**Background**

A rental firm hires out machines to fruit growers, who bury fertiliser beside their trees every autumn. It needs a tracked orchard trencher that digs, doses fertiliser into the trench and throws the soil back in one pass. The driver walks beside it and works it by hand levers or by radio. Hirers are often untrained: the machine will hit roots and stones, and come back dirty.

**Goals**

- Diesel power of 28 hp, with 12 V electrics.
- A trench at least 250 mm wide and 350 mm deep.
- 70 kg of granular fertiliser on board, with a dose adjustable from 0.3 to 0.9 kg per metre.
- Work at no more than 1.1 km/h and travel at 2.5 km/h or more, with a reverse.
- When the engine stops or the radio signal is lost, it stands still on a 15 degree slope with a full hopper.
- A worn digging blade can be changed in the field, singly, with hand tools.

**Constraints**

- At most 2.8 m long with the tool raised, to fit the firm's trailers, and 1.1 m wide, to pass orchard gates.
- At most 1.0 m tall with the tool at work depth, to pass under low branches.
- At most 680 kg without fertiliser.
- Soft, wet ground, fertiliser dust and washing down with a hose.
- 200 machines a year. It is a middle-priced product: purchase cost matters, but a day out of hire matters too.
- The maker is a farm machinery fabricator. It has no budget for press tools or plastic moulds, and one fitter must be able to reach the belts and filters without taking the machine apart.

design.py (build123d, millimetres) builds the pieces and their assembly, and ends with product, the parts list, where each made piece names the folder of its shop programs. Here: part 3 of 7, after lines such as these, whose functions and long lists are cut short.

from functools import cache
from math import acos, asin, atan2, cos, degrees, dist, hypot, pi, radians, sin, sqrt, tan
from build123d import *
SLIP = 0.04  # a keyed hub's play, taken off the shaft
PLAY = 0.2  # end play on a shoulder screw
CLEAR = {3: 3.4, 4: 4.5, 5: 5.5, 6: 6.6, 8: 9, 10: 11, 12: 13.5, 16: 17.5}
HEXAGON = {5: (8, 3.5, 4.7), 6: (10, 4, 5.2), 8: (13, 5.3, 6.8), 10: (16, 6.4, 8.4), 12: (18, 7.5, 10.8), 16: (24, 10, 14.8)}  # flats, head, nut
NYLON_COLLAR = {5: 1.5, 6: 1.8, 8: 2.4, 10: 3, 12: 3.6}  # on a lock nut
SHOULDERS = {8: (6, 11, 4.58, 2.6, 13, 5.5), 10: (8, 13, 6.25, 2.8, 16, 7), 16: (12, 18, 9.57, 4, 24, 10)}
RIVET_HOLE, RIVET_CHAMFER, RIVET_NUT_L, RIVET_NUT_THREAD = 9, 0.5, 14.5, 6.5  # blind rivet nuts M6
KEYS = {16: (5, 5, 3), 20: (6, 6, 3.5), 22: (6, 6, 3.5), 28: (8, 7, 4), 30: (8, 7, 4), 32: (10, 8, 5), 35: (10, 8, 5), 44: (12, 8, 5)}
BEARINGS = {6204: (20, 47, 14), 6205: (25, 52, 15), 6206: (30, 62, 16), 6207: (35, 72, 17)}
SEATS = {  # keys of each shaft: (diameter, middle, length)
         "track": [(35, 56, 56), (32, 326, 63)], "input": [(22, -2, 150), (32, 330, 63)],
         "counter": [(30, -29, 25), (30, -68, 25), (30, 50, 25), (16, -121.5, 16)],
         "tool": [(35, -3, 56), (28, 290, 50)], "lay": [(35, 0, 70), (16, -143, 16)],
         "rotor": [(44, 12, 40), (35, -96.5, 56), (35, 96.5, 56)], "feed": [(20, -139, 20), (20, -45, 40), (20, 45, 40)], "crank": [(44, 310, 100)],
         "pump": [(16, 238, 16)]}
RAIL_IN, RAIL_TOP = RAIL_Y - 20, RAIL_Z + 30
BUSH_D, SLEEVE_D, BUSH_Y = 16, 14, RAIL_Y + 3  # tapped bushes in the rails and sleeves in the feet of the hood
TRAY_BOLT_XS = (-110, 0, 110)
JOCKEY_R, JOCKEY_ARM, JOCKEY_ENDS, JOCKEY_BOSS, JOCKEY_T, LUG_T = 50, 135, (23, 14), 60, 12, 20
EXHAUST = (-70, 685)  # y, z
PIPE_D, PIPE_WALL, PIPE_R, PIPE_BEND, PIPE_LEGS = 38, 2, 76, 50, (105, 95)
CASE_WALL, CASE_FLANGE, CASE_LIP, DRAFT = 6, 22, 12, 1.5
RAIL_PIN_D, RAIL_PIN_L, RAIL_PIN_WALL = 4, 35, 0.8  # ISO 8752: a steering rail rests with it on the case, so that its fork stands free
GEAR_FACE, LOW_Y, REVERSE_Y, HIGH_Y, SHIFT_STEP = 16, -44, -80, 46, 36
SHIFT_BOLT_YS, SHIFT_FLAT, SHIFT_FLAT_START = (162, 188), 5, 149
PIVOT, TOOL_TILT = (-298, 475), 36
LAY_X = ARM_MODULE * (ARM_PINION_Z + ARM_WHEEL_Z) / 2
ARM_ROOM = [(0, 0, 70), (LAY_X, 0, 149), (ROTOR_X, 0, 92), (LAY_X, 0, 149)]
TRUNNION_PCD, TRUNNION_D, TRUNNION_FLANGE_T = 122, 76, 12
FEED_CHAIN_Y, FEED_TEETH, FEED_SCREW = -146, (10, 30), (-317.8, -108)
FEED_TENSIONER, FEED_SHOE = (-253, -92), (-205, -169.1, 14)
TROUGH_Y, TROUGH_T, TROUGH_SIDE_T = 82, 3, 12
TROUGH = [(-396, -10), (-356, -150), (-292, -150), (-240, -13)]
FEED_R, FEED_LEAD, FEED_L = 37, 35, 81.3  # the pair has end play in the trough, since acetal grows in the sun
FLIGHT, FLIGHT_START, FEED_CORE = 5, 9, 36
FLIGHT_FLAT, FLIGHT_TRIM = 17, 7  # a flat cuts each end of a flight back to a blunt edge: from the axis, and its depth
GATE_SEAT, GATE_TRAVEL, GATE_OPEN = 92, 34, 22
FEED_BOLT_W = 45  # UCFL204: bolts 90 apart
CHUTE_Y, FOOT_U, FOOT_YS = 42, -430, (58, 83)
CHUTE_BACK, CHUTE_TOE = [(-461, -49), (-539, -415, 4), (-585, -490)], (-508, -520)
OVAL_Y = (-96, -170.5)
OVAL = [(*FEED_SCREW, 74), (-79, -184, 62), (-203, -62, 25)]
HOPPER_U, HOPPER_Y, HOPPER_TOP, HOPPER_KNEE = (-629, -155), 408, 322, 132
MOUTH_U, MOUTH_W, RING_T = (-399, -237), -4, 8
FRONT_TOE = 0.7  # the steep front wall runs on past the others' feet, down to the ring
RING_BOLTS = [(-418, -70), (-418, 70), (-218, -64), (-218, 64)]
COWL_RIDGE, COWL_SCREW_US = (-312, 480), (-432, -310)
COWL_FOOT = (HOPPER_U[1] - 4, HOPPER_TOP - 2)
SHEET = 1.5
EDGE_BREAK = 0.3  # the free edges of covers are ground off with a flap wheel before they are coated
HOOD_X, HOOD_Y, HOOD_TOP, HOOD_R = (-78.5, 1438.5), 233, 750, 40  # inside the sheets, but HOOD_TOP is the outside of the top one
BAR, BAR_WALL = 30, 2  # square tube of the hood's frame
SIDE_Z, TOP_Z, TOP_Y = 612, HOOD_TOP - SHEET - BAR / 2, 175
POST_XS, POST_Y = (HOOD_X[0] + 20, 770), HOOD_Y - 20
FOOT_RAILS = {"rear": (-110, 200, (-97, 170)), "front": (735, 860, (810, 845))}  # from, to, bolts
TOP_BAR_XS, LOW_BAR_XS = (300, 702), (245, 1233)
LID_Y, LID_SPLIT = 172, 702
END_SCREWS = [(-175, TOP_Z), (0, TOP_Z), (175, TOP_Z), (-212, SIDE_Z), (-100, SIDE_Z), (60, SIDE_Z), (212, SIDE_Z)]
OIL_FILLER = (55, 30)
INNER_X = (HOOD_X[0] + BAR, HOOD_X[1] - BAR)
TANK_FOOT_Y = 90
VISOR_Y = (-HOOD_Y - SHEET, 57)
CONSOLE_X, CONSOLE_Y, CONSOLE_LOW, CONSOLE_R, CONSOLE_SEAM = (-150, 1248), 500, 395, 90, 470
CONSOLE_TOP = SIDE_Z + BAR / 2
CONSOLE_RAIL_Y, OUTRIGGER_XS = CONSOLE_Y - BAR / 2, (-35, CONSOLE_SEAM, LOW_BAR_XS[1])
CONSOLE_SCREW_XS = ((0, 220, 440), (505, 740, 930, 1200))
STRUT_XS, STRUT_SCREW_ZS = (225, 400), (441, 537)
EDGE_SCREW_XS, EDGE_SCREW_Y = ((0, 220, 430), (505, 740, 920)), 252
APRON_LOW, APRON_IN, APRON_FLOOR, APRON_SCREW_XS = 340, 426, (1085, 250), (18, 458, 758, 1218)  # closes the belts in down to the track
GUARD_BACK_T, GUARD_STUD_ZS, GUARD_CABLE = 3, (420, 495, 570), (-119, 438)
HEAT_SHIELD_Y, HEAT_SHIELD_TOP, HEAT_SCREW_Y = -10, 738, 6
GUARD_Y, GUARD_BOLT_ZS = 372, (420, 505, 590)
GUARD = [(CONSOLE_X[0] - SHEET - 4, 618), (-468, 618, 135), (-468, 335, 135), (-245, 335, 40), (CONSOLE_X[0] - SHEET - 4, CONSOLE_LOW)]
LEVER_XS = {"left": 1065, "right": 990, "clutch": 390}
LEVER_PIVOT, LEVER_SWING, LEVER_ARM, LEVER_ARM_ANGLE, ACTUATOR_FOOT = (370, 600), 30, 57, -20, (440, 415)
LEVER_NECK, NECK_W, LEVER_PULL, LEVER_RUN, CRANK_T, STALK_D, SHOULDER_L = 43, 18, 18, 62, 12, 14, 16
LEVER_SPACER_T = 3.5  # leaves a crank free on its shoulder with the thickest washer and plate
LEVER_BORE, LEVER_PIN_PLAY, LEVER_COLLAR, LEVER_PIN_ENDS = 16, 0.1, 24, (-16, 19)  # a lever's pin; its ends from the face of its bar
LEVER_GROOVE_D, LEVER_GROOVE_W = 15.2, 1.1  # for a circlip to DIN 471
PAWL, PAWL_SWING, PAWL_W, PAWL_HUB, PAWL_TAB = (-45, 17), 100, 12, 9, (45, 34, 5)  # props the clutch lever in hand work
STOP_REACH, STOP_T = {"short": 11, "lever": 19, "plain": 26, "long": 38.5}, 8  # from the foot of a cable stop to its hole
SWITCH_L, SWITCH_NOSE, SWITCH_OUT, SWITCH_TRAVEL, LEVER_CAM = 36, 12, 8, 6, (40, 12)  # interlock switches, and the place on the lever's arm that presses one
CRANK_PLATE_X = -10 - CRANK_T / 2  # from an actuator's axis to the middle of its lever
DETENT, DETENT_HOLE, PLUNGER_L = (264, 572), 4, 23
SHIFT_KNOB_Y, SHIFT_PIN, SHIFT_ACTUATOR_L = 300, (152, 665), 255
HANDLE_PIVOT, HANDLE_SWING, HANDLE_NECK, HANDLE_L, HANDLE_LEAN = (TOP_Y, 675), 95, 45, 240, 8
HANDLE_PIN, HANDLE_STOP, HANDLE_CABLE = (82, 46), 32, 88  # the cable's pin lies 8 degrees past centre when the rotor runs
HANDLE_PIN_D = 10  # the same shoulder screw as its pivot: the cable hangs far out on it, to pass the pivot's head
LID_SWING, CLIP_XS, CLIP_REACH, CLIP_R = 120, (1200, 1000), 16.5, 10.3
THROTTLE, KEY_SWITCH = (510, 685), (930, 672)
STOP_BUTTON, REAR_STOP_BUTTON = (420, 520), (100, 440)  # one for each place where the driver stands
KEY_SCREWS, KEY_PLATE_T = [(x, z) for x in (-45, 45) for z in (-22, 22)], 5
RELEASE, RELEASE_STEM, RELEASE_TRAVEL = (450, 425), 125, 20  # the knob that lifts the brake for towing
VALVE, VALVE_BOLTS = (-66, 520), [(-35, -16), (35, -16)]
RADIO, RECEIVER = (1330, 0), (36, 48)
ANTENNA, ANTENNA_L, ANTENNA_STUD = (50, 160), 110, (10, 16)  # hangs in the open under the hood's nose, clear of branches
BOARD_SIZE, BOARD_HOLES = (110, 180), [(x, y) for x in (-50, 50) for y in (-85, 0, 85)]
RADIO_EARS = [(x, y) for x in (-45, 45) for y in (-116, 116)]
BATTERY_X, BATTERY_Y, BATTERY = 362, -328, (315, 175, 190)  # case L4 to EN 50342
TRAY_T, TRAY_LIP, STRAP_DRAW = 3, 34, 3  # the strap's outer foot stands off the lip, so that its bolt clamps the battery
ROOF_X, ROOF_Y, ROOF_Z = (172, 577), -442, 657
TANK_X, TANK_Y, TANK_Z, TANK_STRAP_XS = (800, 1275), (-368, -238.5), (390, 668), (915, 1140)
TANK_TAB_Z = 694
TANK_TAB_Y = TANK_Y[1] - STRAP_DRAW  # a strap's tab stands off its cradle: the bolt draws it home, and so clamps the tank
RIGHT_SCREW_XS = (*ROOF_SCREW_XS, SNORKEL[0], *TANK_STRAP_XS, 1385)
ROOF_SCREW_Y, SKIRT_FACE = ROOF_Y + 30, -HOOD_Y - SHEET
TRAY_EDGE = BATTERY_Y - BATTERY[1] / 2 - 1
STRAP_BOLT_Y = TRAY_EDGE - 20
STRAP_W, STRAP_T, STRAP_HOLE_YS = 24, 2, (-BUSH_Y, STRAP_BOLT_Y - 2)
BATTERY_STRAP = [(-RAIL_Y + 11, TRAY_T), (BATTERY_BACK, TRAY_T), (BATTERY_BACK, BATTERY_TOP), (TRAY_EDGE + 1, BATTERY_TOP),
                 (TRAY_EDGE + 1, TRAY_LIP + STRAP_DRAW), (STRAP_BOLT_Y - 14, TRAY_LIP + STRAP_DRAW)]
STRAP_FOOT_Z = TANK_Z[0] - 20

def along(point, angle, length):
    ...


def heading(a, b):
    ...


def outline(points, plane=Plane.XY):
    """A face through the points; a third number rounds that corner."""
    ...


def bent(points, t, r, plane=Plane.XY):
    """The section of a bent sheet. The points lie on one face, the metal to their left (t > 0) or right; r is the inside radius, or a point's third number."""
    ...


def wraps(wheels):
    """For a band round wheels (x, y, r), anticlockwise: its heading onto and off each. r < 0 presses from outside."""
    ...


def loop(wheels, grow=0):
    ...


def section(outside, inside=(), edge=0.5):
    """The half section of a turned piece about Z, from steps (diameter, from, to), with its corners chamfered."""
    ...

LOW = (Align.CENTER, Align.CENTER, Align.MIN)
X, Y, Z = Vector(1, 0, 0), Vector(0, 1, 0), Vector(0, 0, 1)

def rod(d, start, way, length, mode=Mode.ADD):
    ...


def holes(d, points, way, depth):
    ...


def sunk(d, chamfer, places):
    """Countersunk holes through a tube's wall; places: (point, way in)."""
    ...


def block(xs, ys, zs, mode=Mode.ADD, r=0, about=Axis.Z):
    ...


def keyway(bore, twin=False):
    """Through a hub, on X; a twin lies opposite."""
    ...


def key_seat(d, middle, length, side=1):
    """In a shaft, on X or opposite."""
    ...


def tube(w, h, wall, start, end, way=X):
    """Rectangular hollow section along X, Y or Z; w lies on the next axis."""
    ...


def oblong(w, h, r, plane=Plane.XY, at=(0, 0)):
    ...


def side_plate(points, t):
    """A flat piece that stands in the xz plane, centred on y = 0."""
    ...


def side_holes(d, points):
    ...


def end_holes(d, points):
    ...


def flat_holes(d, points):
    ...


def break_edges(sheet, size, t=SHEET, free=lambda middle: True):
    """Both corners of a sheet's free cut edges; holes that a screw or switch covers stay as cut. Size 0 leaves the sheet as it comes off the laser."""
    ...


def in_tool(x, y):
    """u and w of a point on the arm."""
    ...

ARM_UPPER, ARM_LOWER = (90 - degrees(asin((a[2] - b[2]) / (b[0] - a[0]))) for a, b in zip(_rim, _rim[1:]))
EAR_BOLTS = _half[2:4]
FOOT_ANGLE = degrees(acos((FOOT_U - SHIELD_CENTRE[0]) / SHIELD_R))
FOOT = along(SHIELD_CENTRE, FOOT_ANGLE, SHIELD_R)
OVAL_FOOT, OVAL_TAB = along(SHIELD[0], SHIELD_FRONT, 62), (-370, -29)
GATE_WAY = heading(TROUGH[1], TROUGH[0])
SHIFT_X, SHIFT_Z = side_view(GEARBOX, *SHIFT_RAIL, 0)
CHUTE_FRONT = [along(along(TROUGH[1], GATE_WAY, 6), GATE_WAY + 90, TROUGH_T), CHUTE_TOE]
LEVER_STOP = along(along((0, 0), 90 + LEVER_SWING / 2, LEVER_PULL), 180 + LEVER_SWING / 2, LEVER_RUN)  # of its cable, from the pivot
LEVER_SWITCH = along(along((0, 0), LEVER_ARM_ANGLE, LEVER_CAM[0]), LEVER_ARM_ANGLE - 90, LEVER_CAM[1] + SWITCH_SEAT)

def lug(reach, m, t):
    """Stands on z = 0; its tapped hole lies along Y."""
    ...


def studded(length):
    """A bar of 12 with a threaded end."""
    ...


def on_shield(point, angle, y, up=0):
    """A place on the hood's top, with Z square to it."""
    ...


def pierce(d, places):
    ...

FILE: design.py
# ======== Feeder
def make_trough():
    rear = along(TROUGH[0], GATE_WAY, -3)
    with BuildPart() as trough:
        extrude(bent([rear, *TROUGH[1:3], (TROUGH[3][0], MOUTH_W - RING_T), (-204, MOUTH_W - RING_T)], -TROUGH_T, 4, Plane.XZ), TROUGH_Y, both=True)
        with Locations(on_shield(along(TROUGH[1], GATE_WAY, 27), GATE_WAY + 90, 0)):
            Box(36, 56, 10, mode=Mode.SUBTRACT)  # outlet
        holes(CLEAR[8], [(u, y, -20) for u, y in RING_BOLTS[2:]], Z, 20)
    return trough.part


def make_trough_side():
    (u, w), top = FEED_SCREW, MOUTH_W - RING_T
    with BuildPart() as side:
        side_plate([(MOUTH_U[0] - 1, top), (MOUTH_U[0] - 1, w - 10, 10), (-364, w - 60, 10), (-282, w - 60, 10), (-266, w - 20, 10), (-236, w + 4, 14),
                    (-228, top - 6), (-232, top)],
                   TROUGH_SIDE_T)
        side_holes(27, [FEED_SCREW])
        side_holes(10, [(u, w - FEED_BOLT_W), (u, w + FEED_BOLT_W)])
        side_holes(6, [OVAL_TAB])
        side_holes(8, [FEED_TENSIONER])
    return side.part


def make_feeder_foot():
    top, back = MOUTH_W - RING_T, MOUTH_U[0] - 1
    sole = FOOT_ANGLE - 90
    heel = along(FOOT, sole, (back - FOOT[0]) / cos(radians(sole)))
    with BuildPart() as foot:
        extrude(bent([(-434, top), (back, top), heel, along(FOOT, sole, -18)], -TROUGH_T, 3, Plane.XZ), 25, both=True)
        holes(CLEAR[8], [(RING_BOLTS[0][0], 0, -20)], Z, 20)
        pierce(CLEAR[8], [on_shield(FOOT, FOOT_ANGLE, s * (FOOT_YS[1] - FOOT_YS[0]) / 2) for s in (-1, 1)])
    return foot.part


def make_feeder_ear():
    wall, r = heading(TROUGH[2], (TROUGH[3][0], MOUTH_W - RING_T)), ARM_ROOM[1][2] + CASE_WALL + 2
    edge = lambda s: along(along(TROUGH[2], wall, s), wall - 90, TROUGH_T)
    on_flange = lambda angle, out, run: in_tool(*along(along((LAY_X, 0), angle, r + out), angle - 90, run))
    knee = on_flange(ARM_UPPER, 0, r * tan(radians(ARM_UPPER - ARM_LOWER) / 2))
    with BuildPart() as ear:
        side_plate([edge(10), (*on_flange(ARM_LOWER, 20, 44), 6), (*on_flange(ARM_LOWER, 0, 44), 3), (*knee, r),
                    (*on_flange(ARM_UPPER, 0, -18), 3), (*on_flange(ARM_UPPER, 19, -18), 6), (*on_flange(ARM_UPPER, 19, 8), 10), edge(130)], 5)
        side_holes(CLEAR[8], [in_tool(*p) for p in EAR_BOLTS])
    return ear.part


def make_chute_back(edge=EDGE_BREAK):
    with BuildPart() as back:
        extrude(bent(CHUTE_BACK, 2, 0, Plane.XZ), CHUTE_Y - 2, both=True)
        break_edges(back, edge, 2)
    return back.part

def make_chute_side(edge=EDGE_BREAK):
    top, way = CHUTE_BACK[0], heading(*CHUTE_BACK[:2])
    with BuildPart() as side:
        side_plate([top, along(top, way + 90, 10), along(along(TROUGH[1], GATE_WAY, 100), GATE_WAY + 90, TROUGH_T), *CHUTE_FRONT, *CHUTE_BACK[:0:-1]], 2)
        break_edges(side, edge, 2)
    return side.part


def make_chute_floor(edge=EDGE_BREAK):
    start, end = CHUTE_FRONT
    with BuildPart() as floor:
        extrude(bent([along(start, heading(start, end), 1), end], -2, 0, Plane.XZ), CHUTE_Y - 2, both=True)
        break_edges(floor, edge, 2)
    return floor.part


def make_gate():
    """Hangs on its stud at the origin and slides along X over the outlet: wide open it passes 1 kg a metre, at 13 open 0.25."""
    reach = GATE_SEAT - 9 - GATE_OPEN
    with BuildPart() as gate:
        extrude(bent([(reach, 0), (-34, 0), (-34, 18)], -2, 2, Plane.XZ), CHUTE_Y - 2.5, both=True)
        block((-GATE_OPEN - 3.8, GATE_TRAVEL - GATE_OPEN + 3.8), (-4, 4), (-1, 3), Mode.SUBTRACT, r=3.99)
    return gate.part


def make_feed_shaft():
    with BuildPart() as shaft:
        revolve(section([(20 - SLIP, -156, 128)]), Axis.Z)
        for seat in SEATS["feed"]:
            key_seat(*seat)
    return shaft.part


def flight_ends(left):
    """(z, outward, angle) where a flight runs out in each end face."""
    return [(z, out, (-360 if left else 360) * (z + out * FLIGHT / 2 - FLIGHT_START) / FEED_LEAD) for z, out in ((0, -1), (FEED_L, 1))]


def feed_screw(left):
    with BuildPart(mode=Mode.PRIVATE) as turn:
        with BuildLine() as path:
            Helix(FEED_LEAD, FEED_LEAD, FEED_R, lefthand=left)
        sweep(outline([(FEED_CORE / 2, FLIGHT / 2), (FEED_R + 1, FLIGHT / 2), (FEED_R + 1, FEED_LEAD - FLIGHT / 2),
                       (FEED_CORE / 2, FEED_LEAD - FLIGHT / 2)],
                      Plane.XZ),
              path.line, is_frenet=True)
    with BuildPart() as screw:
        rod(2 * FEED_R, (0, 0, 0), Z, FEED_L)
        for k in range(-2, round(FEED_L / FEED_LEAD) + 1):
            add(Pos(0, 0, k * FEED_LEAD + FLIGHT_START) * turn.part.solid(), mode=Mode.SUBTRACT)
        for z, _, angle in flight_ends(left):
            with Locations(Rot(0, 0, angle) * Pos(FLIGHT_FLAT, 0, z)):
                Box(FEED_R, 2 * FEED_R, 2 * FLIGHT_TRIM, align=(Align.MIN, Align.CENTER, Align.CENTER), mode=Mode.SUBTRACT)
        flat_holes(20, [(0, 0)])
        keyway(20)
    return screw.part


def make_left_feed_screw():
    """Its flight is right-handed: turning with the rotor, it feeds toward the outlet in the middle."""
    return feed_screw(left=False)


def make_right_feed_screw():
    return feed_screw(left=True)


def make_oval_guard_face(edge=EDGE_BREAK):
    with BuildPart() as face:
        extrude(Plane.XZ * Face(loop(OVAL)), SHEET / 2, both=True)
        break_edges(face, edge)
    return face.part


def make_oval_guard_rim():
    (on, off), nose = wraps(OVAL)[0], OVAL[0]
    with BuildPart() as rim:
        extrude(Plane.XZ * Face(loop(OVAL), [loop(OVAL, -SHEET)]), (OVAL_Y[0] - OVAL_Y[1]) / 2, both=True)
        with Locations(on_shield(along(along(nose, off - 90, nose[2]), off, 120), off - 90, 0)):
            Box(0.6, 100, 10, mode=Mode.SUBTRACT)  # the seam
    return rim.part


def make_oval_guard_tab():
    way, reach = heading(OVAL_TAB, FEED_SCREW), dist(OVAL_TAB, FEED_SCREW) - OVAL[0][2] + 4
    with BuildPart() as tab:
        side_plate([(*along(along(OVAL_TAB, way, s), way + 90, t), r) for s, t, r in ((-12, -12, 6), (reach, -12, 1), (reach, 12, 1), (-12, 12, 6))], 2)
        side_holes(CLEAR[6], [OVAL_TAB])
    return tab.part


def make_oval_guard_foot():
    with BuildPart() as foot:
        extrude(bent([(-12, 0), (20.5, 0), (20.5, 34)], 2, 2, Plane.YZ), 12, both=True)
        flat_holes(CLEAR[8], [(0, 0)])
    return foot.part


# ======== Hopper
def hopper_wall(top, mouth, top_span, mouth_span, edge, toe=0):
    """One wall, across X: it stands at y = top, and slopes in to y = mouth. The spans are its ends, at the top and at the mouth."""
    foot, r = (mouth, MOUTH_W + 1.4), 2
    knee = (top, HOPPER_KNEE)
    slope = heading(foot, knee)
    leg = r * tan(radians(90 - slope) / 2)
    low = along(knee, slope, -leg)
    spans = [m + (t - m) * (1 - leg / dist(foot, knee)) for t, m in zip(top_span, mouth_span)]
    toes = [m - (t - m) * toe / dist(foot, knee) for t, m in zip(top_span, mouth_span)]
    floor = Plane((0, *foot), X, (0, -sin(radians(slope)), cos(radians(slope))))
    with BuildPart() as wall:
        block(top_span, (top, top + SHEET), (HOPPER_KNEE + leg, HOPPER_TOP))
        extrude(bent([low, knee, (top, HOPPER_KNEE + leg)], -SHEET, r, Plane.YZ.offset(spans[0])), spans[1] - spans[0], dir=X)
        extrude(outline([(toes[0], -toe), (toes[1], -toe), (spans[1], dist(foot, low)), (spans[0], dist(foot, low))], floor), SHEET, dir=-floor.z_dir)
        break_edges(wall, edge, free=lambda middle: middle.Z > HOPPER_TOP - 1)  # the rim; the other edges are welded
    return wall.part


def hopper_side(s, edge):
    with BuildPart() as wall:
        add(hopper_wall(HOPPER_Y, TROUGH_Y, sorted(s * u for u in HOPPER_U), sorted(s * u for u in MOUTH_U), edge))
        holes(CLEAR[6], [(s * u, HOPPER_Y - 1, HOPPER_TOP - 12) for u in COWL_SCREW_US], Y, 5)
    return wall.part


def make_hopper_left_wall(edge=EDGE_BREAK):
    return hopper_side(1, edge)


def make_hopper_right_wall(edge=EDGE_BREAK):
    return hopper_side(-1, edge)


def make_hopper_rear_wall(edge=EDGE_BREAK):
    return hopper_wall(-HOPPER_U[0], -MOUTH_U[0], (-HOPPER_Y, HOPPER_Y), (-TROUGH_Y, TROUGH_Y), edge)


def make_hopper_front_wall(edge=EDGE_BREAK):
    return hopper_wall(HOPPER_U[1], MOUTH_U[1], (-HOPPER_Y, HOPPER_Y), (-TROUGH_Y, TROUGH_Y), edge, FRONT_TOE)


def make_hopper_ring():
    with BuildPart() as ring:
        block((-434, -204), (-98, 98), (0, RING_T), r=8)
        block((MOUTH_U[0] + 3, MOUTH_U[1] - 3), (3 - TROUGH_Y, TROUGH_Y - 3), (0, RING_T), Mode.SUBTRACT, r=3)
        flat_holes(8, RING_BOLTS)
    return ring.part


def make_baffle():
    """Takes the hopper's weight off the outlet; the screws bring the fertiliser in from both sides."""
    top, low, (back, front) = MOUTH_W - 1, FEED_SCREW[1] + FEED_R + 6, (MOUTH_U[0] + 3, MOUTH_U[1] - 3)
    with BuildPart() as baffle:
        extrude(bent([(back, top), (back + 24, low), (front - 29, low), (front, top)], 2, 3, Plane.XZ), 40, both=True)
    return baffle.part


def make_cowl_side(edge=EDGE_BREAK):
    back = (2 * COWL_RIDGE[0] - COWL_FOOT[0], COWL_FOOT[1])
    with BuildPart() as side:
        side_plate([COWL_FOOT, COWL_RIDGE, back, (back[0], HOPPER_TOP - 24, 4), (COWL_FOOT[0], HOPPER_TOP - 24, 4)], SHEET)
        side_holes(CLEAR[6], [(u, HOPPER_TOP - 12) for u in COWL_SCREW_US])
        break_edges(side, edge)
    return side.part


def make_cowl_roof(edge=EDGE_BREAK):
    with BuildPart() as roof:
        extrude(bent([(0, 0), (dist(COWL_FOOT, COWL_RIDGE) + SHEET + 0.2, 0), (dist(COWL_FOOT, COWL_RIDGE) + SHEET + 0.2, -18)], -SHEET, SHEET,
                     Plane.XZ),
                HOPPER_Y - SHEET, both=True)
        break_edges(roof, edge)
    return roof.part


# ======== Hood frame
def bar(start, end, way=X, nuts=()):
    """A length of the hood's square tube; nuts: (point, way in) of the holes for rivet nuts."""
    with BuildPart() as piece:
        tube(BAR, BAR, BAR_WALL, start, end, way)
        if nuts:
            sunk(RIVET_HOLE, RIVET_CHAMFER, nuts)
    return piece.part


def foot_rail(which):
    start, end, xs = FOOT_RAILS[which]
    with BuildPart() as rail:
        add(bar(start, end))
        flat_holes(SLEEVE_D + 0.2, [(x, 0) for x in xs])
    return rail.part


def make_foot_sleeve():
    return make_ring(CLEAR[8], SLEEVE_D, BAR)


def make_rear_foot_rail():
    return foot_rail("rear")


def make_front_foot_rail():
    return foot_rail("front")


def make_hood_post():
    with BuildPart() as post:
        tube(40, 40, 3, RAIL_TOP + BAR, SIDE_Z - BAR / 2, Z)
    return post.part


def make_left_side_rail():
    return bar(*INNER_X)


def make_right_side_rail():
    return bar(*INNER_X, nuts=[((x, -BAR / 2, 0), Y) for x in RIGHT_SCREW_XS])


def make_top_rail():
    return bar(*INNER_X, nuts=[((x, 0, -BAR / 2), Z) for x in CLIP_XS])


def make_low_end_bar():
    return bar(-HOOD_Y, HOOD_Y, Y, [((-BAR / 2, y, 0), X) for y, z in END_SCREWS if z == SIDE_Z] + [
        ((0, y, BAR / 2), -Z) for y in (TANK_FOOT_Y, HEAT_SCREW_Y)])


def make_top_end_bar():
    return bar(-TOP_Y - BAR / 2, TOP_Y + BAR / 2, Y, [((-BAR / 2, y, 0), X) for y, z in END_SCREWS if z == TOP_Z])


def make_top_cross_bar():
    return bar(BAR / 2 - TOP_Y, TOP_Y - BAR / 2, Y)


def make_low_cross_bar():
    return bar(BAR - HOOD_Y, HOOD_Y - BAR, Y, [((0, y, BAR / 2), -Z) for y in (TANK_FOOT_Y, HEAT_SCREW_Y)])


def make_corner_upright():
    return bar(SIDE_Z + BAR / 2, TOP_Z - BAR / 2, Z)


def hood_skirt(side, low, edge):
    with BuildPart() as skirt:
        extrude(bent([(side * (LID_Y + 2), HOOD_TOP - SHEET), (side * HOOD_Y, HOOD_TOP - SHEET), (side * HOOD_Y, low)], side * SHEET, HOOD_R,
                     Plane.YZ.offset(HOOD_X[0])),
                HOOD_X[1] - HOOD_X[0], dir=X)
        if side > 0:
            side_holes(CLEAR[8], [THROTTLE])
            side_holes(22.5, [KEY_SWITCH])
            side_holes(CLEAR[6], [(KEY_SWITCH[0] + x, KEY_SWITCH[1] + z) for x, z in KEY_SCREWS])
        else:
            side_holes(CLEAR[6], [(x, SIDE_Z) for x in RIGHT_SCREW_XS])
            side_holes(CLEAR[8], [(x, TANK_TAB_Z) for x in TANK_STRAP_XS])
        break_edges(skirt, edge)
    return skirt.part


def make_left_hood_skirt(edge=EDGE_BREAK):
    return hood_skirt(1, CONSOLE_TOP, edge)


def make_right_hood_skirt(edge=EDGE_BREAK):
    return hood_skirt(-1, SIDE_Z - BAR / 2, edge)


def end_plate():
    y, low = HOOD_Y + SHEET, SIDE_Z - BAR / 2
    extrude(outline([(-y, low), (y, low), (y, HOOD_TOP, HOOD_R + SHEET), (-y, HOOD_TOP, HOOD_R + SHEET)], Plane.YZ), SHEET, dir=-X)
    end_holes(CLEAR[6], END_SCREWS)


def make_rear_plate(edge=EDGE_BREAK):
    low = SIDE_Z - BAR / 2
    with BuildPart() as plate:
        end_plate()
        extrude(bent([(0, low), (0, low - 3), (-54, low - 40)], -SHEET, 2, Plane.XZ.offset(-VISOR_Y[0])), VISOR_Y[1] - VISOR_Y[0], dir=Y)  # visor
        block((-5, 5), (EXHAUST[0] - 28, EXHAUST[0] + 62), (EXHAUST[1] - 27, EXHAUST[1] + 27), Mode.SUBTRACT, r=24, about=Axis.X)
        block((-5, 5), (TOP_Y - 17, TOP_Y + 17), (low - 5, HANDLE_PIVOT[1] + 20), Mode.SUBTRACT, r=2, about=Axis.X)  # round the handle's plate
        break_edges(plate, edge)
    return plate.part


def make_front_plate(edge=EDGE_BREAK):
    with BuildPart() as plate:
        end_plate()
        for k in range(4):  # cooling air
            block((-5, 5), (-130, 130), (642 + 18 * k, 651 + 18 * k), Mode.SUBTRACT, r=4, about=Axis.X)
        break_edges(plate, edge)
    return plate.part


def make_rear_lid(edge=EDGE_BREAK):
    with BuildPart() as lid:
        block((HOOD_X[0] + 1, LID_SPLIT - 1), (-LID_Y, LID_Y), (0, SHEET), r=3)
        block((340, 645), (-105, 62), (0, SHEET), Mode.SUBTRACT, r=14)  # over the water hopper
        flat_holes(105, [OIL_FILLER])
        break_edges(lid, edge)
    return lid.part


def make_front_lid(edge=EDGE_BREAK):
    with BuildPart() as lid:
        block((LID_SPLIT + 1, HOOD_X[1] - 1), (-LID_Y, LID_Y), (0, SHEET), r=3)
        break_edges(lid, edge)
    return lid.part


def make_valve_plate():
    with BuildPart() as plate:
        block((0, 10), (-55, 55), (-35, SIDE_Z - BAR / 2 - VALVE[1]), r=4, about=Axis.X)
        end_holes(8, VALVE_BOLTS)
    return plate.part


def make_radio_shelf():
    with BuildPart() as shelf:
        block((LOW_BAR_XS[1] + BAR / 2 - RADIO[0], INNER_X[1] - RADIO[0]), (-130, 130), (0, 3))
        block((ANTENNA[0] - 25, INNER_X[1] - RADIO[0]), (0, ANTENNA[1] + 25), (0, 3))  # the antenna's tab
        flat_holes(CLEAR[5], RADIO_EARS)
        flat_holes(CLEAR[ANTENNA_STUD[0]], [ANTENNA])
    return shelf.part


def make_key_plate():
    """Backs the skirt behind the key switch."""
    with BuildPart() as plate:
        extrude(oblong(110, 62, 5), KEY_PLATE_T, dir=-Z)
        flat_holes(22.5, [(0, 0)])
        flat_holes(6, KEY_SCREWS)
    return plate.part


def make_heat_shield():
    """Stands between the silencer and the oil tank, and roofs the silencer under the lid."""
    xs, y, foot = (HOOD_X[0] + BAR / 2, LOW_BAR_XS[0]), HEAT_SHIELD_Y, CONSOLE_TOP
    back, front, knee = xs[0] - 11, xs[1] + 11, HEAT_SHIELD_TOP - 6
    with BuildPart() as shield:
        extrude(outline([(back, foot + 6), (front, foot + 6), (front, knee), (-12, knee), (-12, 700), (back, 700)], Plane.XZ.offset(-y)), SHEET, dir=-Y)
        extrude(bent([(y, knee), (y, HEAT_SHIELD_TOP), (EXHAUST[0] - 55, HEAT_SHIELD_TOP)], SHEET, 2, Plane.YZ.offset(-12)), front + 12, dir=X)
        for x in xs:
            extrude(bent([(y, foot + 6), (y, foot + SHEET), (HEAT_SCREW_Y + 10, foot + SHEET)], -SHEET, 2, Plane.YZ.offset(x)), 11, both=True)
        holes(CLEAR[6], [(x, HEAT_SCREW_Y, foot) for x in xs], Z, SHEET)
    return shield.part


def make_tail_pipe():
    with BuildPart() as pipe:
        with BuildLine() as path:
            knee = (-PIPE_LEGS[0], 0)
            FilletPolyline((0, 0), knee, along(knee, 180 + PIPE_BEND, PIPE_LEGS[1]), radius=PIPE_R)
        with BuildSketch(Plane.YZ):
            Circle(PIPE_D / 2)
            Circle(PIPE_D / 2 - PIPE_WALL, mode=Mode.SUBTRACT)
        sweep(path=path.line)
    return pipe.part


# ======== Console
def make_outrigger():
    return bar(HOOD_Y, CONSOLE_Y - BAR, Y)


def console_rail(top):
    xs = [x for row in CONSOLE_SCREW_XS for x in row]
    upright = [((x + 18, 0, BAR / 2), -Z) for x in xs] if top else [((x, 0, -BAR / 2), Z) for x in APRON_SCREW_XS]
    return bar(OUTRIGGER_XS[0] - BAR / 2, CONSOLE_X[1] - 2, nuts=[((x, BAR / 2, 0), -Y) for x in xs] + upright)


def make_console_top_rail():
    return console_rail(True)


def make_console_low_rail():
    return console_rail(False)


def make_console_upright():
    return bar(CONSOLE_LOW + BAR, SIDE_Z - BAR / 2, Z)


def make_console_strut():
    return bar(CONSOLE_LOW + BAR, SIDE_Z - BAR / 2, Z, [((0, BAR / 2, z), -Y) for z in STRUT_SCREW_ZS])


def make_console_lug():
    return lug(EDGE_SCREW_Y - HOOD_Y, 6, STOP_T)


def console_top(points, k):
    extrude(outline(points), SHEET, dir=Z)
    flat_holes(CLEAR[6], [(x + 18, CONSOLE_RAIL_Y) for x in CONSOLE_SCREW_XS[k]] + [(x, EDGE_SCREW_Y) for x in EDGE_SCREW_XS[k]])


def lever_slot(x, y0, y1, w=20, r=8):
    block((x - w / 2, x + w / 2), (y0, y1), (0, SHEET), Mode.SUBTRACT, r=r)


def pawl_rest():
    """Where the edge of the pawl's tab, folded back, crosses the console's top."""
    angle, length, r = PAWL_TAB
    normal, rise = radians(PAWL_SWING + angle + 90) - asin((PAWL_HUB - r) / length), CONSOLE_TOP + SHEET - LEVER_PIVOT[1] - PAWL[1]
    return LEVER_PIVOT[0] + PAWL[0] + (PAWL_HUB - rise * sin(normal)) / cos(normal)


def make_console_rear_top(edge=EDGE_BREAK):
    inner, outer, back = HOOD_Y + SHEET + 0.5, CONSOLE_Y + SHEET, CONSOLE_X[0] - SHEET
    with BuildPart() as top:
        console_top([(back, inner), (CONSOLE_SEAM - 0.5, inner), (CONSOLE_SEAM - 0.5, outer), (back, outer, CONSOLE_R + SHEET)], 0)
        lever_slot(LEVER_XS["clutch"] + CRANK_PLATE_X - 2, pawl_rest(), 450, 24, 3)
        flat_holes(22.5, [REAR_STOP_BUTTON])
        flat_holes(CLEAR[6], CORNER_SCREWS)
        break_edges(top, edge, free=lambda middle: abs(middle.X - LEVER_XS["clutch"]) > 40)  # the pawl rests on the edge of its slot
    return top.part


def make_console_front_top(edge=EDGE_BREAK):
    inner, outer = HOOD_Y + SHEET + 0.5, CONSOLE_Y + SHEET
    with BuildPart() as top:
        console_top([(CONSOLE_SEAM + 0.5, inner), (CONSOLE_X[1], inner), (CONSOLE_X[1], outer), (CONSOLE_SEAM + 0.5, outer)], 1)
        for which in ("left", "right"):
            lever_slot(LEVER_XS[which] + CRANK_PLATE_X, 280, 455)
        lever_slot(SHIFT_X - 8, 254, 440, 60)
        break_edges(top, edge)
    return top.part


def console_screws(xs):
    holes(CLEAR[6], [(x, CONSOLE_Y - 1, z) for x in xs for z in (SIDE_Z, CONSOLE_LOW + BAR / 2)], Y, 5)


def make_console_rear_side(edge=EDGE_BREAK):
    with BuildPart() as side:
        extrude(bent([(CONSOLE_SEAM - 0.5, CONSOLE_Y), (CONSOLE_X[0], CONSOLE_Y), (CONSOLE_X[0], GUARD_Y)], -SHEET, CONSOLE_R,
                     Plane.XY.offset(CONSOLE_LOW)),
                CONSOLE_TOP - CONSOLE_LOW, dir=Z)
        console_screws(CONSOLE_SCREW_XS[0])
        holes(CLEAR[6], [(x, CONSOLE_Y - 1, z) for x in STRUT_XS for z in STRUT_SCREW_ZS], Y, 5)
        holes(CLEAR[6], [(CONSOLE_X[0] + 1, GUARD_Y + 17, z) for z in GUARD_BOLT_ZS], -X, 5)
        break_edges(side, edge)
    return side.part


def make_console_front_side(edge=EDGE_BREAK):
    with BuildPart() as side:
        extrude(bent([(CONSOLE_X[1], HOOD_Y + SHEET + 0.5), (CONSOLE_X[1], CONSOLE_Y), (CONSOLE_SEAM + 0.5, CONSOLE_Y)], -SHEET, SHEET,
                     Plane.XY.offset(CONSOLE_LOW)),
                CONSOLE_TOP - CONSOLE_LOW, dir=Z)
        console_screws(CONSOLE_SCREW_XS[1])
        holes(22.5, [(CONSOLE_X[1] - 1, *p) for p in (STOP_BUTTON, RELEASE)], X, 5)
        break_edges(side, edge)
    return side.part


def make_belt_guard_face(edge=EDGE_BREAK):
    back = CONSOLE_X[0] - SHEET
    with BuildPart() as face:
        extrude(outline([(*p[:2], p[2] + SHEET) if len(p) > 2 else p for p in GUARD], Plane.XZ.offset(-GUARD_Y)), SHEET, dir=Y)
        extrude(bent([(GUARD[0][0], GUARD_Y), (back, GUARD_Y), (back, GUARD_Y + 30)], SHEET, 2, Plane.XY.offset(CONSOLE_LOW)),
                GUARD[0][1] - CONSOLE_LOW, dir=Z)
        holes(CLEAR[6], [(back + 1, GUARD_Y + 17, z) for z in GUARD_BOLT_ZS], -X, 5)
        break_edges(face, edge)
    return face.part


def make_belt_guard_rim(edge=EDGE_BREAK):
    with BuildPart() as rim:
        extrude(bent([*GUARD[:3], (GUARD[3][0] - 20, GUARD[3][1])], SHEET, 0, Plane.XZ.offset(-GUARD_Y)), GUARD_Y - HOOD_Y - GUARD_BACK_T, dir=-Y)
        break_edges(rim, edge)
    return rim.part


def make_belt_guard_back(edge=EDGE_BREAK):
    """Shuts the pulley and belts off from the lift lever's side."""
    front, top = POST_XS[0] + 20, SIDE_Z - BAR / 2 - 2
    with BuildPart() as back:
        extrude(outline([(front, CONSOLE_LOW, 4), (front, top, 4), (GUARD[0][0], top, 4), *GUARD], Plane.XZ.offset(-HOOD_Y)), GUARD_BACK_T, dir=Y)
        side_holes(TRUNNION_D + 6, [PIVOT])
        side_holes(14, [GUARD_CABLE])
        side_holes(7.8, [(POST_XS[0], z) for z in GUARD_STUD_ZS])
        break_edges(back, edge, GUARD_BACK_T)
    return back.part


def make_belt_apron(edge=EDGE_BREAK):
    """Runs from the console down to the track, and under the travel pulley in front of it."""
    (start, inner), end = APRON_FLOOR, CONSOLE_X[1] - 10
    slope = [(CONSOLE_Y - 2, CONSOLE_LOW), (CONSOLE_Y - BAR + 4, CONSOLE_LOW), (APRON_IN, APRON_LOW)]
    lip = along(slope[2], heading(slope[2], slope[1]), 4)
    with BuildPart() as apron:
        extrude(bent([*slope[:2], lip], SHEET, 2, Plane.YZ.offset(OUTRIGGER_XS[0] - BAR / 2)), end - OUTRIGGER_XS[0] + BAR / 2, dir=X)
        extrude(bent([lip, slope[2], (inner, APRON_LOW)], SHEET, 2, Plane.YZ.offset(start)), end - start, dir=X)
        extrude(bent([(end, APRON_LOW), (end + 8, APRON_LOW), (end + 8, CONSOLE_LOW - 2)], -SHEET, 2, Plane.XZ.offset(-inner)), APRON_IN - 6 - inner, dir=Y)
        holes(CLEAR[6], [(x, CONSOLE_RAIL_Y, CONSOLE_LOW) for x in APRON_SCREW_XS], -Z, SHEET)
        break_edges(apron, edge)
    return apron.part


# ======== Hand controls
def make_lever_bar():
    inner, outer, low = HOOD_Y - LEVER_PIVOT[0], CONSOLE_Y - BAR - LEVER_PIVOT[0], SIDE_Z - BAR / 2 - LEVER_PIVOT[1]
    (y, z), top = LEVER_SWITCH, low + BAR - 1
    with BuildPart() as piece:
        extrude(outline([(inner, low), (LEVER_STOP[0] - 24, low, 8), (LEVER_STOP[0] - 12, -14, 8), (y - 20, -14, 6), (y - 14, z - 12, 6),
                         (y + 14, z - 12, 6), (y + 22, low, 8), (outer, low), (outer, top), (inner, top)],
                        Plane.YZ),
                CRANK_T, dir=X)
        end_holes(LEVER_BORE, [(0, 0)])
        end_holes(8, [PAWL])
    return piece.part


def make_lever_pin():
    """Its collar seats on the lever bar, and its tail is welded behind the bar. The crank goes on with grease."""
    d, (tail, tip), groove = LEVER_BORE - LEVER_PIN_PLAY, LEVER_PIN_ENDS, SHOULDER_L + PLAY
    with BuildPart() as pin:
        revolve(section([(d, tail, 0), (LEVER_COLLAR, 0, LEVER_SPACER_T), (d, LEVER_SPACER_T, groove),
                         (LEVER_GROOVE_D, groove, groove + LEVER_GROOVE_W), (d, groove + LEVER_GROOVE_W, tip)]),
                Axis.Z)
    return pin.part


def make_actuator_lug():
    rail = CONSOLE_Y - BAR - ACTUATOR_FOOT[0]
    with BuildPart() as lug:
        extrude(outline([(-12, -12, 10), (rail, CONSOLE_LOW - ACTUATOR_FOOT[1]), (rail, 0), (12, 12, 6), (-12, 12, 10)], Plane.YZ),
                CRANK_T, dir=X)
        end_holes(6, [(0, 0)])
    return lug.part


def make_lever_crank():
    """Drawn pulled, with its neck upright. The step at the neck's foot takes the pawl."""
    arm = lambda s, below: along(along((0, 0), LEVER_ARM_ANGLE, s), LEVER_ARM_ANGLE - 90, below)
    half, step, under = NECK_W / 2, PAWL[1] - PAWL_W / 2, LEVER_CAM[1]
    with BuildPart() as crank:
        extrude(outline([(-17, step, 2), (*arm(-13, under), 10), (*arm(LEVER_ARM + 10, under), 9), (*arm(LEVER_ARM + 10, -10), 9), (half, 11, 5),
                         (half, LEVER_NECK), (-half, LEVER_NECK), (-half, step)],
                        Plane.YZ),
                CRANK_T / 2, both=True)
        end_holes(LEVER_BORE, [(0, 0)])
        end_holes(6, [arm(LEVER_ARM, 0), (0, LEVER_PULL)])
    return crank.part


def make_clutch_pawl():
    """Its tip is an arc about its pivot, so the cable's pull doesn't lift it."""
    reach, (angle, length, r) = -PAWL[0] - NECK_W / 2 - 0.1, PAWL_TAB
    with BuildPart() as pawl:
        with BuildSketch(Plane.YZ):
            Rectangle(reach + 1, PAWL_W, align=(Align.MIN, Align.CENTER))
            Circle(reach, mode=Mode.INTERSECT)
            add(Face(loop([(0, 0, PAWL_HUB), (*along((0, 0), angle, length), r)])))
        extrude(amount=CRANK_T)
        end_holes(10.2, [(0, 0)])
    return pawl.part


def stalk(length):
    with BuildPart() as piece:
        rod(STALK_D, (0, 0, 0), Z, length)
    return piece.part


def make_lever_stalk():
    return stalk(108)


def make_handle_stalk():
    with BuildPart() as piece:
        rod(STALK_D, (0, 0, -STALK_D), Z, HANDLE_L + STALK_D)
        split(bisect_by=Plane((0, 0, 0), z_dir=(sin(radians(HANDLE_LEAN)), 0, cos(radians(HANDLE_LEAN)))))
    return piece.part


def make_handle_plate():
    with BuildPart() as plate:
        block((-LUG_T, 0), (-BAR / 2, BAR / 2), (-HANDLE_CABLE - 8, 18), r=6, about=Axis.X)
        end_holes(8, [(0, 0)])
        end_holes(STALK_D + 0.2, [(0, -HANDLE_STOP)])
    return plate.part


def make_stop_pin():
    return stalk(LUG_T + CRANK_T)


def make_handle_crank():
    """One shoulder rests on the stop pin when the rotor runs, the other when the handle stands up."""
    r, up = STALK_D / 2, 270 - HANDLE_SWING
    shoulder = lambda s: along(along((0, 0), up, s), up - 90, r)
    with BuildPart() as crank:
        extrude(outline([(r, -38, 2), (20, -38, 6), (26, -9, 10), (HANDLE_NECK, -9), (HANDLE_NECK, 9), (24, 9, 10), (17, 57, 9), (-4, 57, 9), (-14, 24, 8),
                         (*along(shoulder(38), up - 90, 12), 6), (*shoulder(38), 2), (*shoulder(18), 2), (-18, -18, 16), (r, -18, 2)],
                        Plane.YZ),
                CRANK_T / 2, both=True)
        end_holes(10.2, [(0, 0)])
        end_holes(SHOULDERS[HANDLE_PIN_D][0], [along((0, 0), *HANDLE_PIN)])
    return crank.part


def make_shift_handle():
    y, z = SHIFT_PIN
    knob = SHIFT_KNOB_Y
    with BuildPart() as handle:
        extrude(outline([(150, SHIFT_Z - 12, 5), (202, SHIFT_Z - 12, 5), (215, 560, 10), (knob + 10, 560, 10), (knob + 10, 612), (knob - 10, 612),
                         (knob - 10, 584, 8), (y + 12, 584, 8), (y + 12, z + 12, 10), (y - 12, z + 12, 10), (y - 12, 600, 10), (150, 580, 10)],
                        Plane.YZ),
                CRANK_T, dir=X)
        end_holes(CLEAR[6], [(at, SHIFT_Z) for at in SHIFT_BOLT_YS])
        end_holes(6, [(y, z)])
        end_holes(DETENT_HOLE, [(DETENT[0] + k * SHIFT_STEP, DETENT[1]) for k in (-1, -0.5, 0, 0.5, 1)])  # reverse, low and high, with neutral between them
    return handle.part


def make_shift_stalk():
    return studded(85)


def make_detent_lug():
    return lug(SIDE_Z - BAR / 2 - DETENT[1], 10, CRANK_T)


def make_shift_lug():
    with BuildPart() as lug:
        extrude(outline([(-22, CONSOLE_TOP - SHIFT_PIN[1]), (9, CONSOLE_TOP - SHIFT_PIN[1]), (9, 12, 8), (-12, 12, 8)], Plane.YZ), CRANK_T, dir=X)
        end_holes(6, [(0, 0)])
    return lug.part


def make_handle_holder():
    with BuildPart() as holder:
        extrude(outline([(-20, -22, 10), (70, -35, 5), (70, 35, 5), (-20, 22, 10)], Plane.XZ), 6, both=True)
        side_holes(14.3, [(0, 0)])
        holes(6, [(-20, 0, 0)], X, 15)
    return holder.part


# ======== Brackets on the right side
def make_battery_tray(edge=EDGE_BREAK):
    half, lug = BATTERY[0] / 2, 14
    with BuildPart() as tray:
        extrude(bent([(-RAIL_IN - 5, TRAY_T), (TRAY_EDGE - 3, TRAY_T), (TRAY_EDGE - 3, TRAY_LIP - 6)], TRAY_T, TRAY_T, Plane.YZ), half - 4, both=True)
        extrude(bent([(TRAY_EDGE - 3, TRAY_LIP - 6), (TRAY_EDGE - 3, TRAY_LIP), (STRAP_BOLT_Y - 14, TRAY_LIP)], TRAY_T, TRAY_T, Plane.YZ), lug, both=True)
        for s in (-1, 1):
            extrude(bent([(s * (half - 4), TRAY_T), (s * (half + 0.3), TRAY_T), (s * (half + 0.3), TRAY_LIP)], -s * TRAY_T, TRAY_T,
                         Plane.XZ.offset(-BATTERY_Y)),
                    BATTERY[1] / 2 - 6, both=True)
        flat_holes(CLEAR[8], [(dx, -BUSH_Y) for dx in TRAY_BOLT_XS] + [(0, STRAP_BOLT_Y - 2)])
        break_edges(tray, edge, TRAY_T, free=lambda middle: abs(abs(middle.X) - lug) > 0.1)  # the lug lies under the strap
    return tray.part

def make_battery_strap():
    with BuildPart() as strap:
        extrude(bent(BATTERY_STRAP, -STRAP_T, STRAP_T, Plane.YZ), STRAP_W / 2, both=True)
        flat_holes(CLEAR[8], [(0, y) for y in STRAP_HOLE_YS])
    return strap.part


def make_battery_roof(edge=EDGE_BREAK):
    with BuildPart() as roof:
        extrude(bent([(SKIRT_FACE - 0.5, ROOF_Z), (ROOF_Y, ROOF_Z), (ROOF_Y, ROOF_Z - 36)], SHEET, 2, Plane.YZ.offset(ROOF_X[0])),
                ROOF_X[1] - ROOF_X[0], dir=X)
        holes(CLEAR[6], [(x, ROOF_SCREW_Y, ROOF_Z) for x in (ROOF_X[0] + 20, ROOF_X[1] - 20)], -Z, 3)
        break_edges(roof, edge)
    return roof.part


def roof_bracket(s):
    top = ROOF_Z - SHEET
    with BuildPart() as bracket:
        extrude(outline([(SKIRT_FACE - 6, top - 6), (ROOF_Y + 5, top - 6), (ROOF_Y + 5, top - 34, 3), (SKIRT_FACE - 40, top - 34),
                         (SKIRT_FACE - 6, SIDE_Z - 14)],
                        Plane.YZ),
                3, dir=s * X)
        extrude(bent([(0, top - 6), (0, top), (s * 32, top)], -s * 3, 3, Plane.XZ.offset(-SKIRT_FACE + 12)), SKIRT_FACE - 12 - ROOF_Y - 5, dir=-Y)
        extrude(bent([(0, SKIRT_FACE - 6), (0, SKIRT_FACE), (s * 58, SKIRT_FACE)], -s * 3, 3, Plane.XY.offset(SIDE_Z - 14)), 40, dir=Z)
        holes(CLEAR[6], [(s * 20, ROOF_SCREW_Y, top)], -Z, 3)
        holes(CLEAR[6], [(s * dx, SKIRT_FACE, SIDE_Z) for dx in (22, 46)], -Y, 3)
    return bracket.part


def make_rear_roof_bracket():
    return roof_bracket(1)


def make_front_roof_bracket():
    return roof_bracket(-1)


def make_tank_cradle(edge=EDGE_BREAK):
    with BuildPart() as cradle:
        extrude(bent([(TANK_Y[1], TANK_TAB_Z + 14), (TANK_Y[1], TANK_Z[0], 8), (TANK_Y[0], TANK_Z[0]), (TANK_Y[0], STRAP_FOOT_Z - 14)], 4, 4,
                     Plane.YZ),
                14, both=True)
        side_holes(CLEAR[8], [(0, TANK_TAB_Z), (0, STRAP_FOOT_Z)])
        holes(CLEAR[6], [(0, TANK_Y[1], SIDE_Z)], Y, 4)
        break_edges(cradle, edge, 4)
    return cradle.part


def make_tank_strap(edge=EDGE_BREAK):
    with BuildPart() as strap:
        extrude(bent([(TANK_TAB_Y, TANK_TAB_Z + 14), (TANK_TAB_Y, TANK_Z[1]), (TANK_Y[0], TANK_Z[1], 24), (TANK_Y[0], STRAP_FOOT_Z - 14)], -2, 2,
                     Plane.YZ),
                12, both=True)
        side_holes(CLEAR[8], [(0, TANK_TAB_Z), (0, STRAP_FOOT_Z)])
        break_edges(strap, edge, 2)
    return strap.part


def make_control_board():
    with BuildPart() as board:
        extrude(oblong(*BOARD_SIZE, 3), 1.6, dir=Z)
        flat_holes(3.2, BOARD_HOLES)
    return board.part


# ======== Standard parts
def hexagon(flats, start, height):
    with BuildPart() as head:
        with BuildSketch(Plane.XY.offset(start)):
            RegularPolygon(flats / 2, 6, major_radius=False)
        extrude(amount=height)
        revolve(outline([(0, start), (flats, start), (flats, start + height - 0.29 * flats), (flats / 2 - 0.2, start + height), (0, start + height)],
                        Plane.XZ),
                Axis.Z, mode=Mode.INTERSECT)
    return head.part


@cache
def make_bolt(m, length):
    with BuildPart() as bolt:  # ISO 4017
        add(hexagon(HEXAGON[m][0], 0, HEXAGON[m][1]))
        rod(m, (0, 0, 0), -Z, length)
    return bolt.part


@cache
def make_nut(m, locking=True):
    flats, _, height = HEXAGON[m]
    with BuildPart() as nut:  # ISO 7040, with a nylon insert, or ISO 4032
        add(hexagon(flats, 0, height))
        if locking:
            with Locations((0, 0, height)):
                Cone(0.47 * flats, 0.4 * flats, NYLON_COLLAR[m], align=LOW)
        flat_holes(m, [(0, 0)])
    return nut.part


def make_rivet_nut():
    r, neck = RIVET_HOLE / 2, RIVET_NUT_L - RIVET_NUT_THREAD
    with BuildPart() as nut:  # its reduced head lies in a countersink; the fold behind the wall is left out
        revolve(outline([(3.6, 0), (r + RIVET_CHAMFER, 0), (r, RIVET_CHAMFER), (r, RIVET_NUT_L), (3, RIVET_NUT_L), (3, neck), (3.6, neck)], Plane.XZ), Axis.Z)
    return nut.part


@cache
def make_ring(bore, outside, width):
    with BuildPart() as ring:
        rod(outside, (0, 0, 0), Z, width)
        if bore:
            flat_holes(bore, [(0, 0)])
    return ring.part


def make_inner_ring(name):
    d, outside, width = BEARINGS[name]
    return make_ring(d, d + 0.32 * (outside - d), width)


def make_outer_ring(name):
    d, outside, width = BEARINGS[name]
    return make_ring(d + 0.32 * (outside - d), outside, width)


# Taper roller bearing 30208
TAPER_BORE = 40  # bore
TAPER_OD = 80  # outside diameter
TAPER_T = 19.75  # width in all, back to back
TAPER_B = 18  # width of the inner ring
TAPER_CW = 16  # width of the outer ring
TAPER_RI = 1.5  # inner ring: corner radius at the back, smallest
TAPER_RO = 1.5  # outer ring: corner radius at the back, smallest
TAPER_ROLLER = 9.4  # roller diameter, middle
TAPER_N = 17  # rollers
TAPER_ANGLE = 13.856  # outer raceway from the axis
TAPER_LEAN = 11.992  # roller axis from the shaft's axis
TAPER_APEX = -131.026  # height where the cones meet
TAPER_S = 144.387  # from there to the roller's middle


def make_taper_cup():
    slope = tan(radians(TAPER_ANGLE))
    with BuildPart() as ring:
        Cylinder(TAPER_OD / 2, TAPER_CW, align=(Align.CENTER, Align.CENTER, Align.MIN))
        fillet(ring.edges().filter_by(GeomType.CIRCLE).sort_by(Axis.Z)[0], TAPER_RO)
        Cone(0.04 - TAPER_APEX * slope, 0.04 + (TAPER_CW - TAPER_APEX) * slope, TAPER_CW, align=(Align.CENTER, Align.CENTER, Align.MIN), mode=Mode.SUBTRACT)
    return ring.part


def make_taper_cone():
    half = radians(TAPER_ANGLE - TAPER_LEAN)  # the roller's own taper
    slope = tan(radians(TAPER_LEAN) - half)
    long = 0.68 * TAPER_B
    low, high = TAPER_T - 0.87 * TAPER_B, TAPER_T - 0.19 * TAPER_B  # the raceway lies between two ribs
    r_low, r_high = (low - TAPER_APEX) * slope + 0.05, (high - TAPER_APEX) * slope + 0.05
    cage = (TAPER_BORE + TAPER_OD) / 4 + 0.2 * TAPER_ROLLER
    flare = 0.41 * TAPER_B * tan(radians(TAPER_LEAN))
    with BuildPart() as ring:
        with Locations((0, 0, (low + high) / 2)):
            Cone(cage - flare, cage + flare, 0.82 * TAPER_B)
            Cone(cage - flare - 0.12 * TAPER_ROLLER, cage + flare - 0.12 * TAPER_ROLLER, 0.82 * TAPER_B, mode=Mode.SUBTRACT)
        with Locations(*[Rot(0, 0, 360 * k / TAPER_N) * Pos(0, 0, TAPER_APEX) * Rot(0, TAPER_LEAN, 0) * Pos(0, 0, TAPER_S) for k in range(TAPER_N)]):
            Cone((TAPER_S - long / 2) * tan(half), (TAPER_S + long / 2) * tan(half), long)
        with BuildSketch(Plane.XZ):
            Polygon((TAPER_BORE / 2, TAPER_T - TAPER_B), (r_low + 0.12 * TAPER_ROLLER, TAPER_T - TAPER_B), (r_low + 0.12 * TAPER_ROLLER, low),
                    (r_low, low), (r_high, high), (r_high + 0.35 * TAPER_ROLLER, high), (r_high + 0.35 * TAPER_ROLLER, TAPER_T),
                    (TAPER_BORE / 2, TAPER_T), align=None)
        revolve(axis=Axis.Z)
        fillet(ring.edges().filter_by(GeomType.CIRCLE).group_by(Axis.Z)[-1].sort_by(SortBy.RADIUS)[0], TAPER_RI)
    return ring.part


def make_seal(bore, outside, width):
    with BuildPart() as seal:
        revolve(outline([(bore / 2, 0), (bore / 2 + 2, 0), (bore / 2 + 2, width - 2), (outside / 2 - 2, width - 2), (outside / 2 - 2, 0),
                         (outside / 2, 0), (outside / 2, width), (bore / 2, width)],
                        Plane.XZ),
                Axis.Z)
    return seal.part


@cache
def make_key(d, length):
    w, h, deep = KEYS[d]
    with BuildPart() as key:  # DIN 6885 A, its underside lies on x = 0
        with BuildSketch(Plane.YZ):
            SlotOverall(length, w, rotation=90)
        extrude(amount=h)
    return key.part


def make_circlip(groove, outside, t):
    with BuildPart() as clip:  # DIN 471
        add(make_ring(groove, outside, t))
        block((0, outside), (-1.5, 1.5), (0, t), Mode.SUBTRACT)
    return clip.part


def make_spring_pin():
    half = RAIL_PIN_L / 2
    with BuildPart() as pin:  # ISO 8752
        revolve(section([(RAIL_PIN_D, -half, half)], [(RAIL_PIN_D - 2 * RAIL_PIN_WALL, -half, half)]), Axis.Z)
        block((-RAIL_PIN_D, 0), (-0.25, 0.25), (-half, half), Mode.SUBTRACT)
    return pin.part


@cache
def make_shoulder_screw(d, length):
    m, thread, neck, neck_l, head, height = SHOULDERS[d]
    seat = -length - PLAY
    with BuildPart() as screw:  # ISO 7379
        revolve(section([(m, seat - thread, seat - neck_l), (neck, seat - neck_l, seat), (d, seat, 0), (head, 0, height)], edge=0.4), Axis.Z)
        with BuildSketch(Plane.XY.offset(height)):
            RegularPolygon(d / 4, 6, major_radius=False)
        extrude(amount=-0.4 * d, mode=Mode.SUBTRACT)
    return screw.part


def make_pan_screw(m, length):
    with BuildPart() as screw:  # ISO 7045
        revolve(outline([(0, -length), (m / 2, -length), (m / 2, 0), (0.95 * m, 0), (0.95 * m, 0.8 * m, 0.4 * m), (0, 0.8 * m)], Plane.XZ), Axis.Z)
    return screw.part


def make_cap_screw(m, length):
    with BuildPart() as screw:  # ISO 4762
        revolve(section([(m, -length, 0), (1.5 * m, 0, m)], edge=0.8), Axis.Z)
        with BuildSketch(Plane.XY.offset(m)):
            RegularPolygon(5 * m / 12, 6, major_radius=False)
        extrude(amount=-m / 2, mode=Mode.SUBTRACT)
    return screw.part


def make_wing_screw(length):
    with BuildPart() as screw:
        revolve(section([(6, -length, 0), (13, 0, 8)]), Axis.Z)
        extrude(outline([(-5, 1), (5, 1), (16, 10, 2), (13, 17, 2), (0, 6), (-13, 17, 2), (-16, 10, 2)], Plane.XZ), 1.2, both=True)
    return screw.part


def make_grease_nipple():
    with BuildPart() as nipple:  # DIN 71412 A
        add(hexagon(7, 0, 3))
        revolve(outline([(0, -5), (3, -5), (3, 3), (2.2, 5), (3.2, 8), (1.5, 11), (0, 11)], Plane.XZ), Axis.Z)
    return nipple.part


def make_filler_plug():
    with BuildPart() as plug:  # DIN 908
        revolve(section([(16, -12, 0), (21, 0, 3)]), Axis.Z)
        with BuildSketch(Plane.XY.offset(3)):
            RegularPolygon(4, 6, major_radius=False)
        extrude(amount=-7.5, mode=Mode.SUBTRACT)
    return plug.part


def make_breather():
    with BuildPart() as plug:
        revolve(section([(16, -12, 0), (12, 0, 12), (20, 12, 20)]), Axis.Z)
        add(hexagon(22, 0, 7))
    return plug.part


def make_weld_stud():
    with BuildPart() as stud:  # ISO 13918 PT
        revolve(section([(7.5, 0, 1), (6, 1, 12)], edge=0), Axis.Z)
    return stud.part


def make_wing_nut():
    with BuildPart() as nut:  # DIN 315
        Cone(6, 4.9, 7.8, align=LOW)
        extrude(outline([(-4, 2), (4, 2), (15, 13.8, 1), (10.2, 15.6, 1), (3.5, 7), (-3.5, 7), (-10.2, 15.6, 1), (-15, 13.8, 1)], Plane.XZ), 1.2, both=True)
        flat_holes(6, [(0, 0)])
    return nut.part


def make_plunger():
    with BuildPart() as body:  # its nose lies on z = 0
        revolve(section([(10, -PLUNGER_L, 0)], edge=0.8), Axis.Z)
        rod(6.1, (0, 0, 0), -Z, 6, Mode.SUBTRACT)
        with BuildSketch(Plane.XY.offset(-PLUNGER_L)):
            RegularPolygon(2.5, 6, major_radius=False)
        extrude(amount=4, mode=Mode.SUBTRACT)
    return body.part


def make_plunger_ball():
    with BuildPart() as ball:
        Sphere(3)
    return ball.part
